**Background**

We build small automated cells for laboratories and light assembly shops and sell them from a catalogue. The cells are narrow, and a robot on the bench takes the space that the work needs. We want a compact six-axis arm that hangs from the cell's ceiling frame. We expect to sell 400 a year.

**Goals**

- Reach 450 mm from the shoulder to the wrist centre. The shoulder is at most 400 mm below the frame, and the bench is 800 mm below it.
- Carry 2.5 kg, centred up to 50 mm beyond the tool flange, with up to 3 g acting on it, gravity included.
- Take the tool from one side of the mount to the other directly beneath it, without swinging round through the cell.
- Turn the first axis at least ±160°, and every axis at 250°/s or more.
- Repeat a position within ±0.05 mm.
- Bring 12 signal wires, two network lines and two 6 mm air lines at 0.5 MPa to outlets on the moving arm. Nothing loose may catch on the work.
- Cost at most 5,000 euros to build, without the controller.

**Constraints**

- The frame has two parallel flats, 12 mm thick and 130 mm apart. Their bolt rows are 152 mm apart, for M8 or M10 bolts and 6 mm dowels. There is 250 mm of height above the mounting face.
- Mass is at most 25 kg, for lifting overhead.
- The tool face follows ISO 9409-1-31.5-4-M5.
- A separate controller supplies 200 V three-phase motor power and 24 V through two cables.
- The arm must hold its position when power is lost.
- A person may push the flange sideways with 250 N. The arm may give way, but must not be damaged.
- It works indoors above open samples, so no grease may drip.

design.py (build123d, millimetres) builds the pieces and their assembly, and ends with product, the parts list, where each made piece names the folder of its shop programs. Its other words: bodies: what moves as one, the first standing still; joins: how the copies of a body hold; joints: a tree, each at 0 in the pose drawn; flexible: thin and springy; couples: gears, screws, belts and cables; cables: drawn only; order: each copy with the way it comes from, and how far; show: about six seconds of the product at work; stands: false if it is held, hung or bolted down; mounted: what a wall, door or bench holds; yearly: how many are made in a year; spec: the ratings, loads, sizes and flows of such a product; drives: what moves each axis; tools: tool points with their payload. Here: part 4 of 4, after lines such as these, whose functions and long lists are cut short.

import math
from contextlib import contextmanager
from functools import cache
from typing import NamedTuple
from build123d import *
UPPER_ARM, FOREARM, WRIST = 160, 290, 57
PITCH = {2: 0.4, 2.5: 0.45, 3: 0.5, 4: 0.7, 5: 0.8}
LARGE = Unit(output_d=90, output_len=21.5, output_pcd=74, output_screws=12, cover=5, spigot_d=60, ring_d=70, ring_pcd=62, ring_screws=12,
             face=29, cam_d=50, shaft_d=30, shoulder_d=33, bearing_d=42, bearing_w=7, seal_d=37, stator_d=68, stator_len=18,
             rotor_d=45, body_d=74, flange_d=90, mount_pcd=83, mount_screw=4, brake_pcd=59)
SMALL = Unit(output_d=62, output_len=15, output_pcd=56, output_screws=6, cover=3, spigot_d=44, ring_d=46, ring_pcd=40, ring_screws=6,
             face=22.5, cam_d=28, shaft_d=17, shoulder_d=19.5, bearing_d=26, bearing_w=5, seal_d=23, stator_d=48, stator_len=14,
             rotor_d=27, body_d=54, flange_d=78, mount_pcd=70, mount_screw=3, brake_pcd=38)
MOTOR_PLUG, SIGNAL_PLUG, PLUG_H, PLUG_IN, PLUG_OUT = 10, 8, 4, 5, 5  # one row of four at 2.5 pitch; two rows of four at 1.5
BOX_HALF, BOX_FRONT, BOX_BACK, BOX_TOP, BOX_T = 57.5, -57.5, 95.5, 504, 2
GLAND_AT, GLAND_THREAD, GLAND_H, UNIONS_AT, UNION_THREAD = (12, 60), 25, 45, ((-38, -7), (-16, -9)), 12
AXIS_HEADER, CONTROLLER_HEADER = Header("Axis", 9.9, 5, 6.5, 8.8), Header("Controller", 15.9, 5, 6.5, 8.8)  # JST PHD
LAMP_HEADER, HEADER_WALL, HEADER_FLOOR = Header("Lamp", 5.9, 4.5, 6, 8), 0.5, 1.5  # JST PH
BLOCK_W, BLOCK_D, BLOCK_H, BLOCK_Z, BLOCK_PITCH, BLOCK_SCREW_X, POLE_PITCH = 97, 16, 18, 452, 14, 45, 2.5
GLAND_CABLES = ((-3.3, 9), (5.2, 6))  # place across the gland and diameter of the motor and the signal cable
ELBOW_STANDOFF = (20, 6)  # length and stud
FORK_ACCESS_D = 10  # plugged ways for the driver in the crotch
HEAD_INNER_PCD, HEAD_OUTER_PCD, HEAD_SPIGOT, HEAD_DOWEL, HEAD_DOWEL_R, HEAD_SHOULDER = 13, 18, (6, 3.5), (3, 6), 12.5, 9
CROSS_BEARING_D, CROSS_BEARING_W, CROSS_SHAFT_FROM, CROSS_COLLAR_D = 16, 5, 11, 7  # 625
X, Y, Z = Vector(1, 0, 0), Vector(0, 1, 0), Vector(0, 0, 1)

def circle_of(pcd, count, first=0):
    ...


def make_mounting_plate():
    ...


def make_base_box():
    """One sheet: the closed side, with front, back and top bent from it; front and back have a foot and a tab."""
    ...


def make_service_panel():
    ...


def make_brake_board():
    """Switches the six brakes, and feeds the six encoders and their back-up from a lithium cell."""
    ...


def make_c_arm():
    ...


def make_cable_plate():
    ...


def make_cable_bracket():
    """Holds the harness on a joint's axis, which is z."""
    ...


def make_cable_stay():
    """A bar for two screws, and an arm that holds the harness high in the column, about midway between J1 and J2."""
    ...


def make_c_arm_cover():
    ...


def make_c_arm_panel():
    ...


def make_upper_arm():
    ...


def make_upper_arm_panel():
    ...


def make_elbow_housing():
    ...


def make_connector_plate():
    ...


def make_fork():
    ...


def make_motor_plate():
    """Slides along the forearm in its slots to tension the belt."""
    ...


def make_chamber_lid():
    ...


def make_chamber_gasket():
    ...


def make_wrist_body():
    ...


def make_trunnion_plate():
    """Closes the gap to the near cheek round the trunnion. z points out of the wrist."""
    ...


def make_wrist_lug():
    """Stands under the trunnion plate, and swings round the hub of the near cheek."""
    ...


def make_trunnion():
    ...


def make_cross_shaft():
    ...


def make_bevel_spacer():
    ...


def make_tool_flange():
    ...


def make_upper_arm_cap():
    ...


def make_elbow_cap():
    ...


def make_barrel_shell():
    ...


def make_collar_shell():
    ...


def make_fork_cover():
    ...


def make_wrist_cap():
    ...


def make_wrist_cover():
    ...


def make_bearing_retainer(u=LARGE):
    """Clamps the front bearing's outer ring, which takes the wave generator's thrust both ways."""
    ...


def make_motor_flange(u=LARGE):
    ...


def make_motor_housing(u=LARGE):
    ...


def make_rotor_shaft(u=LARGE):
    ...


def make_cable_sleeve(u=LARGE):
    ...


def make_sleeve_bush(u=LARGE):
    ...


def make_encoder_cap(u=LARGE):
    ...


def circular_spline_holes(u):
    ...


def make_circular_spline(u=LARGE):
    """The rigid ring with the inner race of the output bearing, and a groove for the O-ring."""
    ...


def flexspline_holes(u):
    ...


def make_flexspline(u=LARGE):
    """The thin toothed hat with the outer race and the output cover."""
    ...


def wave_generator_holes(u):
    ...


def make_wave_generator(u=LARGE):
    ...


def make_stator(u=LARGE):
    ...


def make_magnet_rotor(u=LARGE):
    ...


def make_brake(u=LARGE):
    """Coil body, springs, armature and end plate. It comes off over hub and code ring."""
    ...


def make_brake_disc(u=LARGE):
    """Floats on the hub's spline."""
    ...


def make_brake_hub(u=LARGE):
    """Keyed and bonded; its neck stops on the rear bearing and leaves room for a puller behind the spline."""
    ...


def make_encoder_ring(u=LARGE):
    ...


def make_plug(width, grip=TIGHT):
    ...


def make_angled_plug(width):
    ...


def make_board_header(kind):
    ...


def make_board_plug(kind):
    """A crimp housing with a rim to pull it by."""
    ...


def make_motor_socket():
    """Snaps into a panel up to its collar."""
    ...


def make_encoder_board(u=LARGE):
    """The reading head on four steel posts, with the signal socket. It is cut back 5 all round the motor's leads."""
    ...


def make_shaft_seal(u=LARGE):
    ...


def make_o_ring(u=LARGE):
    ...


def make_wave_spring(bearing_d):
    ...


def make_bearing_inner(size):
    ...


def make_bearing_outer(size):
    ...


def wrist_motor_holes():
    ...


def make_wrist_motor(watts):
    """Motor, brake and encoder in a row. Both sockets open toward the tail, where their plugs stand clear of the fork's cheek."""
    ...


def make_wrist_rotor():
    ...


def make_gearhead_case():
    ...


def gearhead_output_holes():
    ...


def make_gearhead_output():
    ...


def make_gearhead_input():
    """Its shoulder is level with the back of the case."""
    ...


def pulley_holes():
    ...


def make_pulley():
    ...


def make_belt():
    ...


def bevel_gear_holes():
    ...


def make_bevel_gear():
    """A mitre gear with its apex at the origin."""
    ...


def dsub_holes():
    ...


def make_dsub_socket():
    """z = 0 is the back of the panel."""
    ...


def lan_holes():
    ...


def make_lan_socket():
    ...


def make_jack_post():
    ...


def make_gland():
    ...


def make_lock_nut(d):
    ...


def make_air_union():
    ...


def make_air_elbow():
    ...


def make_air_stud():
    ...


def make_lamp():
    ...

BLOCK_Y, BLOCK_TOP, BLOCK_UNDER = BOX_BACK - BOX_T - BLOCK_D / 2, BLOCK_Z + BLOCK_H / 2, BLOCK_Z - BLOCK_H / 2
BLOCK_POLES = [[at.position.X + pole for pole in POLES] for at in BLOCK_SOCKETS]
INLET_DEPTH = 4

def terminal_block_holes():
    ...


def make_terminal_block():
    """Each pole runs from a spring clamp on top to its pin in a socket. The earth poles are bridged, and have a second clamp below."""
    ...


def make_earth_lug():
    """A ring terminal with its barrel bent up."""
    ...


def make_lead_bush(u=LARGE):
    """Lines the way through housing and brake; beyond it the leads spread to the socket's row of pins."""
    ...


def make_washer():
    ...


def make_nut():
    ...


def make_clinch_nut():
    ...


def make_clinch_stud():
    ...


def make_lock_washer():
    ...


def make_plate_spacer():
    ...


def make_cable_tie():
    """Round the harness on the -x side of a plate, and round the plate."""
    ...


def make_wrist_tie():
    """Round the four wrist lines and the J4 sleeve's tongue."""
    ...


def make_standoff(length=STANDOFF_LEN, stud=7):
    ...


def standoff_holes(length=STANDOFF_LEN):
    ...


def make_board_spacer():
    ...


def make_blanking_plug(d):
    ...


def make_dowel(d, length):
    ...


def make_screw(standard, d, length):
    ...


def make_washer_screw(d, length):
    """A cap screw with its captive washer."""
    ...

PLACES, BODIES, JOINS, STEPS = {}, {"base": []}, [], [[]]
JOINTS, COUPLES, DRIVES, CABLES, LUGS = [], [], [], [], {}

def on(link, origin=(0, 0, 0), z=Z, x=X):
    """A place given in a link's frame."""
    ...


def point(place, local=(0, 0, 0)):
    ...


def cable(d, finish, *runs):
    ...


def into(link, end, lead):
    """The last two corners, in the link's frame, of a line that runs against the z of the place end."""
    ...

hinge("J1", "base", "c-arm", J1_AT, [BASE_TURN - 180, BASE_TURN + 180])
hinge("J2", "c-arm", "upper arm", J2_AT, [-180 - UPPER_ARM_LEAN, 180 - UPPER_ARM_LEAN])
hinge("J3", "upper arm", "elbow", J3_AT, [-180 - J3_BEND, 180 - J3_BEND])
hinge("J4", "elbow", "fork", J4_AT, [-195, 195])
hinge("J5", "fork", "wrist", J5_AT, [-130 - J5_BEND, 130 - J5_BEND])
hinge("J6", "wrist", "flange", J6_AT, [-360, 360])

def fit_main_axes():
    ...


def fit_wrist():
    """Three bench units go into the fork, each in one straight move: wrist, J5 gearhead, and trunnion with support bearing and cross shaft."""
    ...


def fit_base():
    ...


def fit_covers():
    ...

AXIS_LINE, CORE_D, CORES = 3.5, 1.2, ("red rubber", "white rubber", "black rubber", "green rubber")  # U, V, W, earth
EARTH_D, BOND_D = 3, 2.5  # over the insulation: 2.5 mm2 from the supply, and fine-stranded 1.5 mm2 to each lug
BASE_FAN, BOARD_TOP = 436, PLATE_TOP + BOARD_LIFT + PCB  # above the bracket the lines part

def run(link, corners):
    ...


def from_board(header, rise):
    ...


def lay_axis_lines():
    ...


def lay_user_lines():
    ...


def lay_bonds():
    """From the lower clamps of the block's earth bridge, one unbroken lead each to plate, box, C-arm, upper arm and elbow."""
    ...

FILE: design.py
def lay_supply():
    """The two cables from the controller. The motor cable's jacket ends in the gland; its earth goes to a stud, each phase to a clamp of the block."""
    (x, y), outside, inside = GLAND_AT, BOX_TOP + GLAND_H, BOX_TOP - 10
    (power, power_d), (signal, signal_d) = ((y - across, d) for across, d in GLAND_CABLES)
    cable(signal_d, "grey rubber", run("base", [(x, signal, outside), (x, signal, inside - 5), (BLOCK_PITCH, signal, BOARD_TOP + 55),
                                                *from_board("controller", BOARD_TOP + 25)[::-1]]))
    cable(power_d, "black rubber", run("base", [(x, power, outside), (x, power, inside)]))
    core, end = power - 2.1, into("base", LUGS["supply"], 0)[-1]
    cable(EARTH_D, CORES[-1], run("base", [(x, core, inside), (x, core, end.Z), end]))
    clamps = [(pole, finish) for poles in BLOCK_POLES for pole, finish in zip(poles, CORES[:3])]
    phases = [p for p in ((0, 0), *circle_of(3.6, 9, 270), *circle_of(6, 15, 90)) if math.dist(p, (0, core - power)) > 2]
    for (pole, finish), (dx, dy) in zip(sorted(clamps), sorted(phases), strict=True):
        cable(CORE_D, finish, run("base", [(x + dx, power + dy, inside), (x + dx, power + dy, inside - 8), (pole, BLOCK_Y, BLOCK_TOP + 8),
                                           (pole, BLOCK_Y, BLOCK_TOP - INLET_DEPTH)]))


fit_main_axes()
fit_wrist()
fit_base()
fit_covers()
lay_axis_lines()
lay_user_lines()
lay_bonds()
lay_supply()

if __name__ == "__main__":
    assembly = Compound(children=[
        *[at * make_mounting_plate() for at in PLACES["Mounting plate"]],  # Mounting plate
        *[at * make_base_box() for at in PLACES["Base box"]],  # Base box
        *[at * make_service_panel() for at in PLACES["Service panel"]],  # Service panel
        *[at * make_brake_board() for at in PLACES["Brake board"]],  # Brake board
        *[at * make_c_arm() for at in PLACES["C-arm"]],  # C-arm
        *[at * make_c_arm_cover() for at in PLACES["C-arm cover"]],  # C-arm cover
        *[at * make_c_arm_panel() for at in PLACES["C-arm panel"]],  # C-arm panel
        *[at * make_cable_plate() for at in PLACES["Cable plate"]],  # Cable plate
        *[at * make_cable_bracket() for at in PLACES["Cable bracket"]],  # Cable bracket
        *[at * make_cable_stay() for at in PLACES["Cable stay"]],  # Cable stay
        *[at * make_upper_arm() for at in PLACES["Upper arm"]],  # Upper arm
        *[at * make_upper_arm_panel() for at in PLACES["Upper arm panel"]],  # Upper arm panel
        *[at * make_upper_arm_cap() for at in PLACES["Upper arm cap"]],  # Upper arm cap
        *[at * make_elbow_housing() for at in PLACES["Elbow housing"]],  # Elbow housing
        *[at * make_elbow_cap() for at in PLACES["Elbow cap"]],  # Elbow cap
        *[at * make_connector_plate() for at in PLACES["Connector plate"]],  # Connector plate
        *[at * make_barrel_shell() for at in PLACES["Barrel shell"]],  # Barrel shell
        *[at * make_collar_shell() for at in PLACES["Collar shell"]],  # Collar shell
        *[at * make_fork() for at in PLACES["Fork"]],  # Fork
        *[at * make_fork_cover() for at in PLACES["Fork cover"]],  # Fork cover
        *[at * make_motor_plate() for at in PLACES["Motor plate"]],  # Motor plate
        *[at * make_wrist_body() for at in PLACES["Wrist body"]],  # Wrist body
        *[at * make_wrist_cap() for at in PLACES["Wrist cap"]],  # Wrist cap
        *[at * make_wrist_cover() for at in PLACES["Wrist cover"]],  # Wrist cover
        *[at * make_chamber_lid() for at in PLACES["Chamber lid"]],  # Chamber lid
        *[at * make_chamber_gasket() for at in PLACES["Chamber gasket"]],  # Chamber gasket
        *[at * make_trunnion() for at in PLACES["Trunnion"]],  # Trunnion
        *[at * make_trunnion_plate() for at in PLACES["Trunnion plate"]],  # Trunnion plate
        *[at * make_wrist_lug() for at in PLACES["Wrist lug"]],  # Wrist lug
        *[at * make_cross_shaft() for at in PLACES["Cross shaft"]],  # Cross shaft
        *[at * make_bevel_spacer() for at in PLACES["Bevel spacer"]],  # Bevel spacer
        *[at * make_tool_flange() for at in PLACES["Tool flange"]],  # Tool flange
        *[at * make_motor_flange() for at in PLACES["Motor flange"]],  # Motor flange
        *[at * make_motor_flange(SMALL) for at in PLACES["J4 motor flange"]],  # J4 motor flange
        *[at * make_motor_housing() for at in PLACES["Motor housing"]],  # Motor housing
        *[at * make_motor_housing(SMALL) for at in PLACES["J4 motor housing"]],  # J4 motor housing
        *[at * make_rotor_shaft() for at in PLACES["Rotor shaft"]],  # Rotor shaft
        *[at * make_rotor_shaft(SMALL) for at in PLACES["J4 rotor shaft"]],  # J4 rotor shaft
        *[at * make_cable_sleeve() for at in PLACES["Cable sleeve"]],  # Cable sleeve
        *[at * make_cable_sleeve(SMALL) for at in PLACES["J4 cable sleeve"]],  # J4 cable sleeve
        *[at * make_bearing_retainer() for at in PLACES["Bearing retainer"]],  # Bearing retainer
        *[at * make_bearing_retainer(SMALL) for at in PLACES["J4 bearing retainer"]],  # J4 bearing retainer
        *[at * make_sleeve_bush() for at in PLACES["Sleeve bush"]],  # Sleeve bush
        *[at * make_sleeve_bush(SMALL) for at in PLACES["J4 sleeve bush"]],  # J4 sleeve bush
        *[at * make_encoder_cap() for at in PLACES["Encoder cap"]],  # Encoder cap
        *[at * make_encoder_cap(SMALL) for at in PLACES["J4 encoder cap"]],  # J4 encoder cap
        *[at * make_circular_spline(LARGE) for at in PLACES["Circular spline"]],  # Circular spline
        *[at * make_flexspline(LARGE) for at in PLACES["Flexspline"]],  # Flexspline
        *[at * make_wave_generator(LARGE) for at in PLACES["Wave generator"]],  # Wave generator
        *[at * make_circular_spline(LARGE) for at in PLACES["J3 circular spline"]],  # J3 circular spline
        *[at * make_flexspline(LARGE) for at in PLACES["J3 flexspline"]],  # J3 flexspline
        *[at * make_wave_generator(LARGE) for at in PLACES["J3 wave generator"]],  # J3 wave generator
        *[at * make_circular_spline(SMALL) for at in PLACES["J4 circular spline"]],  # J4 circular spline
        *[at * make_flexspline(SMALL) for at in PLACES["J4 flexspline"]],  # J4 flexspline
        *[at * make_wave_generator(SMALL) for at in PLACES["J4 wave generator"]],  # J4 wave generator
        *[at * make_stator(LARGE) for at in PLACES["Stator"]],  # Stator
        *[at * make_stator(SMALL) for at in PLACES["J4 stator"]],  # J4 stator
        *[at * make_magnet_rotor(LARGE) for at in PLACES["Magnet rotor"]],  # Magnet rotor
        *[at * make_magnet_rotor(SMALL) for at in PLACES["J4 magnet rotor"]],  # J4 magnet rotor
        *[at * make_brake(LARGE) for at in PLACES["Brake"]],  # Brake
        *[at * make_brake(SMALL) for at in PLACES["J4 brake"]],  # J4 brake
        *[at * make_brake_disc(LARGE) for at in PLACES["Brake disc"]],  # Brake disc
        *[at * make_brake_disc(SMALL) for at in PLACES["J4 brake disc"]],  # J4 brake disc
        *[at * make_brake_hub(LARGE) for at in PLACES["Brake hub"]],  # Brake hub
        *[at * make_brake_hub(SMALL) for at in PLACES["J4 brake hub"]],  # J4 brake hub
        *[at * make_encoder_ring(LARGE) for at in PLACES["Encoder ring"]],  # Encoder ring
        *[at * make_encoder_ring(SMALL) for at in PLACES["J4 encoder ring"]],  # J4 encoder ring
        *[at * make_encoder_board(LARGE) for at in PLACES["Encoder board"]],  # Encoder board
        *[at * make_encoder_board(SMALL) for at in PLACES["J4 encoder board"]],  # J4 encoder board
        *[at * make_shaft_seal(LARGE) for at in PLACES["Shaft seal"]],  # Shaft seal
        *[at * make_shaft_seal(SMALL) for at in PLACES["J4 shaft seal"]],  # J4 shaft seal
        *[at * make_wave_spring(LARGE.bearing_d) for at in PLACES["Wave spring"]],  # Wave spring
        *[at * make_wave_spring(SMALL.bearing_d) for at in PLACES["J4 wave spring"]],  # J4 wave spring
        *[at * make_wave_spring(CROSS_BEARING_D) for at in PLACES["Cross shaft spring"]],  # Cross shaft spring
        *[at * make_lead_bush(LARGE) for at in PLACES["Lead bush"]],  # Lead bush
        *[at * make_lead_bush(SMALL) for at in PLACES["J4 lead bush"]],  # J4 lead bush
        *[at * make_o_ring(LARGE) for at in PLACES["O-ring"]],  # O-ring
        *[at * make_o_ring(SMALL) for at in PLACES["J4 O-ring"]],  # J4 O-ring
        *[at * make_bearing_inner(6806) for at in PLACES["Bearing 6806 inner"]],  # Bearing 6806 inner
        *[at * make_bearing_outer(6806) for at in PLACES["Bearing 6806 outer"]],  # Bearing 6806 outer
        *[at * make_bearing_inner(6707) for at in PLACES["Bearing 6707 inner"]],  # Bearing 6707 inner
        *[at * make_bearing_outer(6707) for at in PLACES["Bearing 6707 outer"]],  # Bearing 6707 outer
        *[at * make_bearing_inner(6803) for at in PLACES["Bearing 6803 inner"]],  # Bearing 6803 inner
        *[at * make_bearing_outer(6803) for at in PLACES["Bearing 6803 outer"]],  # Bearing 6803 outer
        *[at * make_bearing_inner(625) for at in PLACES["Bearing 625 inner"]],  # Bearing 625 inner
        *[at * make_bearing_outer(625) for at in PLACES["Bearing 625 outer"]],  # Bearing 625 outer
        *[at * make_wrist_motor(30) for at in PLACES["J5 motor"]],  # J5 motor
        *[at * make_wrist_rotor() for at in PLACES["J5 motor rotor"]],  # J5 motor rotor
        *[at * make_wrist_motor(15) for at in PLACES["J6 motor"]],  # J6 motor
        *[at * make_wrist_rotor() for at in PLACES["J6 motor rotor"]],  # J6 motor rotor
        *[at * make_gearhead_case() for at in PLACES["Gearhead case"]],  # Gearhead case
        *[at * make_gearhead_output() for at in PLACES["Gearhead output"]],  # Gearhead output
        *[at * make_gearhead_input() for at in PLACES["Gearhead input"]],  # Gearhead input
        *[at * make_pulley() for at in PLACES["Pulley"]],  # Pulley
        *[at * make_belt() for at in PLACES["Belt"]],  # Belt
        *[at * make_bevel_gear() for at in PLACES["Bevel gear"]],  # Bevel gear
        *[at * make_dsub_socket() for at in PLACES["D-sub socket"]],  # D-sub socket
        *[at * make_lan_socket() for at in PLACES["LAN socket"]],  # LAN socket
        *[at * make_jack_post() for at in PLACES["Jack post"]],  # Jack post
        *[at * make_gland() for at in PLACES["Gland"]],  # Gland
        *[at * make_lock_nut(GLAND_THREAD) for at in PLACES["Gland nut"]],  # Gland nut
        *[at * make_air_union() for at in PLACES["Air union"]],  # Air union
        *[at * make_lock_nut(UNION_THREAD) for at in PLACES["Union nut"]],  # Union nut
        *[at * make_air_elbow() for at in PLACES["Air elbow"]],  # Air elbow
        *[at * make_air_stud() for at in PLACES["Air stud"]],  # Air stud
        *[at * make_lamp() for at in PLACES["Lamp"]],  # Lamp
        *[at * make_terminal_block() for at in PLACES["Terminal block"]],  # Terminal block
        *[at * make_plug(MOTOR_PLUG) for at in PLACES["Plug"]],  # Plug
        *[at * make_plug(SIGNAL_PLUG) for at in PLACES["Signal plug"]],  # Signal plug
        *[at * make_angled_plug(MOTOR_PLUG) for at in PLACES["Angled plug"]],  # Angled plug
        *[at * make_angled_plug(SIGNAL_PLUG) for at in PLACES["Angled signal plug"]],  # Angled signal plug
        *[at * make_board_header(AXIS_HEADER) for at in PLACES["Axis header"]],  # Axis header
        *[at * make_board_header(CONTROLLER_HEADER) for at in PLACES["Controller header"]],  # Controller header
        *[at * make_board_header(LAMP_HEADER) for at in PLACES["Lamp header"]],  # Lamp header
        *[at * make_board_plug(AXIS_HEADER) for at in PLACES["Axis plug"]],  # Axis plug
        *[at * make_board_plug(CONTROLLER_HEADER) for at in PLACES["Controller plug"]],  # Controller plug
        *[at * make_board_plug(LAMP_HEADER) for at in PLACES["Lamp plug"]],  # Lamp plug
        *[at * make_motor_socket() for at in PLACES["Motor socket"]],  # Motor socket
        *[at * make_earth_lug() for at in PLACES["Earth lug"]],  # Earth lug
        *[at * make_board_spacer() for at in PLACES["Board spacer"]],  # Board spacer
        *[at * make_lock_washer() for at in PLACES["Lock washer"]],  # Lock washer
        *[at * make_plate_spacer() for at in PLACES["Plate spacer"]],  # Plate spacer
        *[at * make_cable_tie() for at in PLACES["Cable tie"]],  # Cable tie
        *[at * make_wrist_tie() for at in PLACES["Wrist tie"]],  # Wrist tie
        *[at * make_standoff() for at in PLACES["Standoff"]],  # Standoff
        *[at * make_standoff(*ELBOW_STANDOFF) for at in PLACES["Elbow standoff"]],  # Elbow standoff
        *[at * make_blanking_plug(FORK_ACCESS_D) for at in PLACES["Blanking plug"]],  # Blanking plug
        *[at * make_washer() for at in PLACES["Washer M4"]],  # Washer M4
        *[at * make_washer() for at in PLACES["Sealing washer"]],  # Sealing washer
        *[at * make_nut() for at in PLACES["Nut M4"]],  # Nut M4
        *[at * make_clinch_nut() for at in PLACES["Clinch nut"]],  # Clinch nut
        *[at * make_clinch_stud() for at in PLACES["Earth stud"]],  # Earth stud
        *[at * make_dowel(4, 8) for at in PLACES["Dowel 4x8"]],  # Dowel 4x8
        *[at * make_dowel(*HEAD_DOWEL) for at in PLACES["Dowel 3x6"]],  # Dowel 3x6
        *[at * make_screw("ISO4762", 2, 5) for at in PLACES["Cap screw M2x5"]],  # Cap screw M2x5
        *[at * make_screw("ISO4762", 2.5, 16) for at in PLACES["Cap screw M2.5x16"]],  # Cap screw M2.5x16
        *[at * make_screw("ISO4762", 2.5, 10) for at in PLACES["Cap screw M2.5x10"]],  # Cap screw M2.5x10
        *[at * make_screw("ISO4762", 3, 8) for at in PLACES["Cap screw M3x8"]],  # Cap screw M3x8
        *[at * make_screw("ISO4762", 3, 10) for at in PLACES["Cap screw M3x10"]],  # Cap screw M3x10
        *[at * make_screw("ISO4762", 3, 12) for at in PLACES["Cap screw M3x12"]],  # Cap screw M3x12
        *[at * make_screw("ISO4762", 3, 16) for at in PLACES["Cap screw M3x16"]],  # Cap screw M3x16
        *[at * make_screw("ISO4762", 3, 25) for at in PLACES["Cap screw M3x25"]],  # Cap screw M3x25
        *[at * make_screw("ISO4762", 3, 30) for at in PLACES["Cap screw M3x30"]],  # Cap screw M3x30
        *[at * make_screw("ISO4762", 4, 8) for at in PLACES["Cap screw M4x8"]],  # Cap screw M4x8
        *[at * make_screw("ISO4762", 4, 10) for at in PLACES["Cap screw M4x10"]],  # Cap screw M4x10
        *[at * make_screw("ISO4762", 4, 30) for at in PLACES["Cap screw M4x30"]],  # Cap screw M4x30
        *[at * make_washer_screw(3, 12) for at in PLACES["Washer screw M3x12"]],  # Washer screw M3x12
        *[at * make_washer_screw(4, 25) for at in PLACES["Washer screw M4x25"]],  # Washer screw M4x25
        *[at * make_screw("ISO7380", 3, 6) for at in PLACES["Button screw M3x6"]],  # Button screw M3x6
        *[at * make_screw("ISO7380", 3, 8) for at in PLACES["Button screw M3x8"]],  # Button screw M3x8
        *[at * make_screw("ISO7380", 3, 10) for at in PLACES["Button screw M3x10"]],  # Button screw M3x10
        *[at * make_screw("ISO7380", 4, 8) for at in PLACES["Button screw M4x8"]],  # Button screw M4x8
        *[at * make_screw("ISO7380", 4, 8) for at in PLACES["Black screw M4x8"]],  # Black screw M4x8
        *[at * make_screw("ISO10642", 3, 6) for at in PLACES["Countersunk screw M3x6"]],  # Countersunk screw M3x6
        *[at * make_screw("ISO10642", 3, 8) for at in PLACES["Countersunk screw M3x8"]],  # Countersunk screw M3x8
        *[at * make_screw("ISO4026", 3, 4) for at in PLACES["Set screw M3x4"]],  # Set screw M3x4
    ])


def made(folder, material, finish):
    return {"folder": folder, "material": material, "finish": finish}


def bought(name, material, finish, grams, threads=()):
    return {"bought": name, "material": material, "finish": finish, "grams": grams, **({"threads": threads} if threads else {})}


def tapped(holes):
    return [{"male": False, "d": h.d, "pitch": PITCH[h.d], "from": list(h.at), "to": list(Vector(h.at) + h.into * h.depth)} for h in holes if h.kind == "tap"]


def thread(male, d, pitch, length):
    return [{"male": male, "d": d, "pitch": pitch, "from": [0, 0, 0], "to": [0, 0, -length]}]


WHITE, WHITE_ABS, BOX_GREY = "#e6eae8 paint", "#e6eae8 plastic", "#d6d5d1 paint"
REDUCER_120 = "hollow strain wave reducer size 20, 120:1, with crossed-roller bearing"
REDUCER_100 = "hollow strain wave reducer size 20, 100:1, with crossed-roller bearing"
REDUCER_SMALL = "hollow strain wave reducer size 11, 100:1, with crossed-roller bearing"
GEARHEAD = "sealed strain wave reducer size 11, 100:1, with input shaft and crossed-roller bearing"
MOTOR_100 = "frameless AC servo motor 200 V 100 W, 0.48 N m, 68 x 18"
BEARING_6806 = "sealed ball bearing 6806, 30 x 42 x 7"
BEARING_6707 = "sealed ball bearing 6707, 35 x 44 x 5"
MOTOR_30 = "AC servo motor 200 V 30 W, 25 square, with 24 V brake and absolute encoder"
MOTOR_15 = "AC servo motor 200 V 15 W, 25 square, with 24 V brake and absolute encoder"

product = {
    "name": "Ceiling-mounted folding six-axis robot arm",
    "yearly": 400,
    "pieces": {
        "Mounting plate": made("mounting_plate", "aluminium 6061-T6", WHITE),
        "Base box": made("base_box", "steel DC01", BOX_GREY),
        "Service panel": made("service_panel", "steel DC01", BOX_GREY),
        "Brake board": made("brake_board", "FR4", "green plastic"),
        "C-arm": made("c_arm", "aluminium A356", WHITE),
        "C-arm cover": made("c_arm_cover", "aluminium 5052-H32", WHITE),
        "C-arm panel": made("c_arm_panel", "aluminium 5052-H32", WHITE),
        "Cable plate": made("cable_plate", "steel DC01", "zinc steel"),
        "Cable bracket": made("cable_bracket", "steel DC01", "zinc steel"),
        "Cable stay": made("cable_stay", "steel DC01", "zinc steel"),
        "Upper arm": made("upper_arm", "aluminium A356", WHITE),
        "Upper arm panel": made("upper_arm_panel", "aluminium 5052-H32", WHITE),
        "Upper arm cap": made("upper_arm_cap", "ABS", WHITE_ABS),
        "Elbow housing": made("elbow_housing", "aluminium A356", WHITE),
        "Elbow cap": made("elbow_cap", "ABS", WHITE_ABS),
        "Connector plate": made("connector_plate", "steel DC01", BOX_GREY),
        "Barrel shell": made("barrel_shell", "ABS", WHITE_ABS),
        "Collar shell": made("collar_shell", "ABS", WHITE_ABS),
        "Fork": made("fork", "aluminium A356", WHITE),
        "Fork cover": made("fork_cover", "ABS", WHITE_ABS),
        "Motor plate": made("motor_plate", "steel DC01", "zinc steel"),
        "Wrist body": made("wrist_body", "aluminium 6061-T6", WHITE),
        "Wrist cap": made("wrist_cap", "ABS", WHITE_ABS),
        "Wrist cover": made("wrist_cover", "ABS", WHITE_ABS),
        "Chamber lid": made("chamber_lid", "aluminium 5052-H32", "aluminium"),
        "Chamber gasket": made("chamber_gasket", "rubber NBR", "black rubber"),
        "Trunnion": made("trunnion", "aluminium 7075-T6", "aluminium"),
        "Trunnion plate": made("trunnion_plate", "aluminium 5052-H32", "aluminium"),
        "Wrist lug": made("wrist_lug", "aluminium 5052-H32", "aluminium"),
        "Cross shaft": made("cross_shaft", "stainless steel 303", "stainless steel"),
        "Bevel spacer": made("bevel_spacer", "brass C360", "brass"),
        "Tool flange": made("tool_flange", "stainless steel 303", "stainless steel"),
        "Motor flange": made("motor_flange", "steel C45", "blackened steel"),
        "J4 motor flange": made("j4_motor_flange", "steel C45", "blackened steel"),
        "Motor housing": made("motor_housing", "aluminium 6061-T6", "aluminium"),
        "J4 motor housing": made("j4_motor_housing", "aluminium 6061-T6", "aluminium"),
        "Rotor shaft": made("rotor_shaft", "alloy steel 42CrMo4", "steel"),
        "J4 rotor shaft": made("j4_rotor_shaft", "alloy steel 42CrMo4", "steel"),
        "Cable sleeve": made("cable_sleeve", "aluminium 7075-T6", "aluminium"),
        "J4 cable sleeve": made("j4_cable_sleeve", "aluminium 7075-T6", "aluminium"),
        "Bearing retainer": made("bearing_retainer", "steel DC01", "zinc steel"),
        "J4 bearing retainer": made("j4_bearing_retainer", "steel DC01", "zinc steel"),
        "Sleeve bush": made("sleeve_bush", "acetal (POM)", "white plastic"),
        "J4 sleeve bush": made("j4_sleeve_bush", "acetal (POM)", "white plastic"),
        "Encoder cap": made("encoder_cap", "aluminium 6061-T6", "aluminium"),
        "J4 encoder cap": made("j4_encoder_cap", "aluminium 6061-T6", "aluminium"),
        "Circular spline": bought(REDUCER_120, "steel", "steel", 330, tapped(circular_spline_holes(LARGE))),
        "Flexspline": bought(REDUCER_120, "steel", "steel", 560, tapped(flexspline_holes(LARGE))),
        "Wave generator": bought(REDUCER_120, "steel", "steel", 85, tapped(wave_generator_holes(LARGE))),
        "J3 circular spline": bought(REDUCER_100, "steel", "steel", 330, tapped(circular_spline_holes(LARGE))),
        "J3 flexspline": bought(REDUCER_100, "steel", "steel", 560, tapped(flexspline_holes(LARGE))),
        "J3 wave generator": bought(REDUCER_100, "steel", "steel", 85, tapped(wave_generator_holes(LARGE))),
        "J4 circular spline": bought(REDUCER_SMALL, "steel", "steel", 130, tapped(circular_spline_holes(SMALL))),
        "J4 flexspline": bought(REDUCER_SMALL, "steel", "steel", 190, tapped(flexspline_holes(SMALL))),
        "J4 wave generator": bought(REDUCER_SMALL, "steel", "steel", 28, tapped(wave_generator_holes(SMALL))),
        "Stator": bought(MOTOR_100, "steel", "copper", 260),
        "J4 stator": bought("frameless AC servo motor 200 V 30 W, 48 x 14", "steel", "copper", 120),
        "Magnet rotor": bought(MOTOR_100, "steel", "blackened steel", 78),
        "J4 magnet rotor": bought("frameless AC servo motor 200 V 30 W, 48 x 14", "steel", "blackened steel", 21),
        "Brake": bought("spring-applied brake 24 V 5 W, 0.8 N m", "steel", "blackened steel", 175),
        "J4 brake": bought("spring-applied brake 24 V 3 W, 0.15 N m", "steel", "blackened steel", 90),
        "Brake disc": bought("spring-applied brake 24 V 5 W, 0.8 N m", "steel", "steel", 14),
        "J4 brake disc": bought("spring-applied brake 24 V 3 W, 0.15 N m", "steel", "steel", 5),
        "Brake hub": bought("splined hub, D-bore 30", "steel", "steel", 28),
        "J4 brake hub": bought("splined hub, D-bore 17", "steel", "steel", 16),
        "Encoder ring": bought("magnetic code ring on a hub with D-bore, 30 x 36", "steel", "blackened steel", 13),
        "J4 encoder ring": bought("magnetic code ring on a hub with D-bore, 17 x 23", "steel", "blackened steel", 8),
        "Encoder board": bought("absolute multiturn encoder head 5 V, 68 across", "FR4", "green plastic", 14),
        "J4 encoder board": bought("absolute multiturn encoder head 5 V, 48 across", "FR4", "green plastic", 9),
        "Shaft seal": bought("rotary shaft seal NBR 30 x 37", "rubber NBR", "black rubber", 2),
        "J4 shaft seal": bought("rotary shaft seal NBR 17 x 23", "rubber NBR", "black rubber", 1),
        "Wave spring": bought("bearing preload wave washer 42 x 38 x 0.4, three waves, free height 2.5", "spring steel", "blackened steel", 0.8),

        "J4 wave spring": bought("bearing preload wave washer 26 x 22 x 0.4, three waves, free height 1.7", "spring steel", "blackened steel", 0.5),
        "Cross shaft spring": bought("bearing preload wave washer 16 x 12 x 0.25, three waves, free height 1.4", "spring steel", "blackened steel", 0.2),
        "Lead bush": bought("insulating sleeve 4.8 x 3.2 x 20", "silicone", "white rubber", 0.1),
        "J4 lead bush": bought("insulating sleeve 4.8 x 3.2 x 18", "silicone", "white rubber", 0.1),
        "O-ring": {"bought": "ORING 53x1", "material": "rubber NBR"},
        "J4 O-ring": {"bought": "ORING 31x1", "material": "rubber NBR"},
        "Bearing 6806 inner": bought(BEARING_6806, "steel", "steel", 9),
        "Bearing 6806 outer": bought(BEARING_6806, "steel", "steel", 17),
        "Bearing 6707 inner": bought(BEARING_6707, "steel", "steel", 6),
        "Bearing 6707 outer": bought(BEARING_6707, "steel", "steel", 9),
        "Bearing 6803 inner": {"bought": "BEARING 6803"},
        "Bearing 6803 outer": {"bought": "BEARING 6803"},
        "Bearing 625 inner": {"bought": "BEARING 625"},
        "Bearing 625 outer": {"bought": "BEARING 625"},
        "J5 motor": bought(MOTOR_30, "steel", "black paint", 250, tapped(wrist_motor_holes())),
        "J5 motor rotor": bought(MOTOR_30, "steel", "steel", 20),
        "J6 motor": bought(MOTOR_15, "steel", "black paint", 230, tapped(wrist_motor_holes())),
        "J6 motor rotor": bought(MOTOR_15, "steel", "steel", 20),
        "Gearhead case": bought(GEARHEAD, "steel", "steel", 135),
        "Gearhead output": bought(GEARHEAD, "steel", "steel", 55, tapped(gearhead_output_holes())),
        "Gearhead input": bought(GEARHEAD, "steel", "steel", 25),
        "Pulley": bought("timing pulley 2GT, 24 teeth, bore 5", "aluminium", "aluminium", 3, tapped(pulley_holes())),
        "Belt": bought("timing belt 228-2GT-6", "rubber", "black rubber", 2),
        "Bevel gear": bought("hardened mitre gear, module 1, 20 teeth, bore 5", "steel", "blackened steel", 15, tapped(bevel_gear_holes())),
        "D-sub socket": bought("D-sub socket DA-15, 30 V 1 A", "steel", "blackened steel", 9, tapped(dsub_holes())),
        "LAN socket": bought("shielded RJ45 panel socket Cat 5e", "PBT", "blackened steel", 7, tapped(lan_holes())),
        "Jack post": bought("D-sub jack post M3", "brass", "nickel", 1, thread(True, 3, 0.5, 5.5)),
        "Gland": bought("cable gland M25 x 1.5 with insert for cables of 9 and 6", "PA6", "black plastic", 22, thread(True, GLAND_THREAD, 1.5, 10)),
        "Gland nut": bought("gland lock nut M25 x 1.5", "PA6", "black plastic", 2, thread(False, GLAND_THREAD, 1.5, 4)),
        "Air union": bought("push-in bulkhead union for 6 tube, 1 MPa", "brass", "black plastic", 18, thread(True, UNION_THREAD, 1, 14)),
        "Union nut": bought("bulkhead nut M12 x 1", "brass", "nickel", 4, thread(False, UNION_THREAD, 1, 4)),
        "Air elbow": bought("push-in swivel elbow M5 for 6 tube, 1 MPa", "brass", "nickel", 9, thread(True, 5, 0.8, 4)),
        "Air stud": bought("push-in straight fitting M5 for 6 tube, 1 MPa", "brass", "nickel", 4, thread(True, 5, 0.8, 5)),
        "Lamp": bought("amber LED bar lamp 24 V 0.3 W, with two-core lead", "PC", "orange plastic", 5),
        "Terminal block": bought("feed-through terminal strip, 24 spring clamps to six 4-way headers at 2.5 pitch, 320 V 4 A, earth bridge for 1.5 mm2",
                                 "PBT", "grey plastic", 40, tapped(terminal_block_holes())),
        "Plug": bought("keyed 4-way crimp plug, 2.5 pitch, 320 V 4 A", "PBT", "white plastic", 1),
        "Signal plug": bought("keyed 8-way crimp plug, 1.5 pitch, 50 V 1 A", "PBT", "black plastic", 0.5),
        "Angled plug": bought("keyed 4-way angled crimp plug, 2.5 pitch, 320 V 4 A", "PBT", "white plastic", 1),
        "Angled signal plug": bought("keyed 8-way angled crimp plug, 1.5 pitch, 50 V 1 A", "PBT", "black plastic", 0.5),
        "Axis header": bought("8-way header JST B8B-PHDSS, 2.0 pitch, 3 A", "PA6", "white plastic", 0.4),
        "Controller header": bought("14-way header JST B14B-PHDSS, 2.0 pitch, 3 A", "PA6", "white plastic", 0.6),
        "Lamp header": bought("2-way header JST B2B-PH-K-S, 2.0 pitch, 2 A", "PA6", "white plastic", 0.1),
        "Axis plug": bought("keyed 8-way crimp plug JST PHDR-08VS with contacts, 2.0 pitch, 3 A", "PA6", "white plastic", 0.4),
        "Controller plug": bought("keyed 14-way crimp plug JST PHDR-14VS with contacts, 2.0 pitch, 3 A", "PA6", "white plastic", 0.7),
        "Lamp plug": bought("keyed 2-way crimp plug JST PHR-2 with contacts, 2.0 pitch, 2 A", "PA6", "white plastic", 0.2),
        "Motor socket": bought("keyed 4-way panel socket, 2.5 pitch, 320 V 4 A", "PBT", "white plastic", 1),
        "Earth lug": bought("earth ring terminal M4", "copper", "tin", 1),
        "Board spacer": bought("spacer 6 x 3.2 x 8", "PA6", "white plastic", 0.2),
        "Lock washer": bought("toothed lock washer DIN 6797 A4.3", "spring steel", "zinc steel", 0.1),
        "Plate spacer": bought("spacer 8 x 4.3 x 3", "steel", "zinc steel", 0.8),
        "Cable tie": {**bought("cable tie 3.6 x 140", "PA6", "white plastic", 0.5), "flexible": True},
        "Wrist tie": {**bought("cable tie 3.6 x 100", "PA6", "white plastic", 0.3), "flexible": True},
        "Standoff": bought("hexagon standoff M4 x 60, male and female", "steel", "zinc steel", 19, thread(True, 4, PITCH[4], 7) + tapped(standoff_holes())),
        "Elbow standoff": bought("hexagon standoff M4 x 20, male and female", "steel", "zinc steel", 6,
                                 thread(True, 4, PITCH[4], ELBOW_STANDOFF[1]) + tapped(standoff_holes(ELBOW_STANDOFF[0]))),
        "Blanking plug": bought("blanking plug 10", "rubber EPDM", WHITE_ABS, 0.2),
        "Washer M4": {"bought": "ISO7089 M4"},
        "Sealing washer": {"bought": "NYLON M4"},
        "Nut M4": {"bought": "ISO4032 M4"},
        "Clinch nut": {"bought": "CLINCH M4"},
        "Earth stud": {"bought": "STUD M4x10"},
        "Dowel 4x8": {"bought": "ISO2338 4x8"},
        "Dowel 3x6": {"bought": "ISO2338 3x6"},
        "Cap screw M2x5": {"bought": "ISO4762 M2x5"},
        "Cap screw M2.5x16": {"bought": "ISO4762 M2.5x16"},
        "Cap screw M2.5x10": {"bought": "ISO4762 M2.5x10"},
        "Cap screw M3x8": {"bought": "ISO4762 M3x8"},
        "Cap screw M3x10": {"bought": "ISO4762 M3x10"},
        "Cap screw M3x12": {"bought": "ISO4762 M3x12"},
        "Cap screw M3x16": {"bought": "ISO4762 M3x16"},
        "Cap screw M3x25": {"bought": "ISO4762 M3x25"},
        "Cap screw M3x30": {"bought": "ISO4762 M3x30"},
        "Cap screw M4x8": {"bought": "ISO4762 M4x8"},
        "Cap screw M4x10": {"bought": "ISO4762 M4x10"},
        "Cap screw M4x30": {"bought": "ISO4762 M4x30"},
        "Washer screw M3x12": bought("socket cap screw M3 x 12, class 12.9, with captive hardened washer 7 x 1, 380 HV", "steel", "blackened steel", 1.2,
                                     thread(True, 3, PITCH[3], 12)),
        "Washer screw M4x25": bought("socket cap screw M4 x 25, class 12.9, with captive hardened washer 8 x 1, 380 HV", "steel", "blackened steel", 3.3,
                                     thread(True, 4, PITCH[4], 25)),
        "Button screw M3x6": {"bought": "ISO7380 M3x6", "finish": "stainless steel"},
        "Button screw M3x8": {"bought": "ISO7380 M3x8", "finish": "stainless steel"},
        "Button screw M3x10": {"bought": "ISO7380 M3x10", "finish": "stainless steel"},
        "Button screw M4x8": {"bought": "ISO7380 M4x8", "finish": "stainless steel"},
        "Black screw M4x8": {"bought": "ISO7380 M4x8", "finish": "blackened steel"},
        "Countersunk screw M3x6": {"bought": "ISO10642 M3x6"},
        "Countersunk screw M3x8": {"bought": "ISO10642 M3x8"},
        "Set screw M3x4": {"bought": "ISO4026 M3x4"},
    },
    "bodies": BODIES,
    "joins": JOINS,
    "joints": JOINTS,
    "couples": COUPLES,
    # Motors give 0.48, 0.095 and 0.048 N m, three times that at peak, and 6000 rpm at most.
    # A reducer passes 80%, with belt and bevel pair 65%, up to its own limits. Rated, repeated peak and momentary, in N m:
    # size 20 at 120:1 52, 113 and 191; at 100:1 52, 107 and 191; size 11 (J4 to J6) 5, 11 and 25. Each brake slips below the last.
    "drives": DRIVES,
    "tools": [{"on": "Tool flange-1", "at": point(on("flange"), -WRIST * Z), "payload_kg": 2.5}],
    # Rails, fed through the gland from the separate controller, which has the mains fuse and limits the motor currents:
    #   motors    200 V three-phase from six servo amplifiers, 3 A peak at J1 to J3, 1.5 A at J4 to J6: 9 cable to the terminal block,
    #             and a motor line (U, V, W, earth) from there to the motor socket of each axis; no board or plug has both 200 V and low voltage
    #   brakes    24 V, 1 A, from the controller's safety relay: 6 cable to the brake board, its own 2 A fuse and six switches with read-back
    #   logic     24 V, 0.1 A, always on: 6 cable to the board's second fuse and its converter
    #   encoders  5 V, 0.4 A from that converter, and 3 V from the board's lithium cell, which keeps the turn count
    #   earth     2.5 mm2 in the 9 cable to a stud of its own on the box; from the second stud to the terminal block, and 1.5 mm2 from there to lugs on
    #             plate, C-arm, upper arm and elbow: 0.04 Ohm with 3 m of cable. The motor lines' cores earth the stators and the frames of
    #             the wrist motors, which are bolted to bare faces of the fork: 0.07 Ohm
    # A signal line (5 V, ground, back-up, bus pair, brake pair: seven 0.8 cores, and a screen) runs from its own 8-way plug on the board to each axis.
    # The motor-on lamp's two-core lead has a 2-way plug on the brake board, and the 6 cable a 14-way one.
    # The controller's two-channel stop takes away motor power, the brakes' 24 V and the release signals; the encoders stay on.
    # User lines from base to elbow: 15 wires (30 V, 1 A), two Cat 5e, two 6 air tubes (0.59 MPa).
    "cables": CABLES,
    "order": STEPS[0],
    "show": [
        {"move": {"J2": 12, "J3": 18, "J5": -30}, "seconds": 0.6},
        {"move": {"J2": -40, "J3": 115, "J5": -75}, "seconds": 1},
        {"move": {"J2": -100, "J3": 230, "J5": -130, "J6": 90}, "seconds": 1},
        {"move": {"J2": -110, "J3": 218, "J5": -108}, "seconds": 0.6},
        {"move": {"J1": 180, "J2": -150, "J3": 290, "J4": 90, "J5": -135, "J6": -90}, "seconds": 1.6},
        {"move": {"J1": 0, "J2": 0, "J3": 0, "J4": 0, "J5": 0, "J6": 0}, "seconds": 1.8},
    ],
    "stands": False,
    "mounted": ["Mounting plate-1"],
    "spec": {"grams": 19000, "mates": [["Tool flange-1", "PCD 31.5"]],
             # the payload at 3 g, and a hand's full force from the side
             "loads": [{"on": "Tool flange-1", "newtons": 75, "way": [0, 0, -1]}, {"on": "Tool flange-1", "newtons": 250, "way": [0, 1, 0]}]},
}
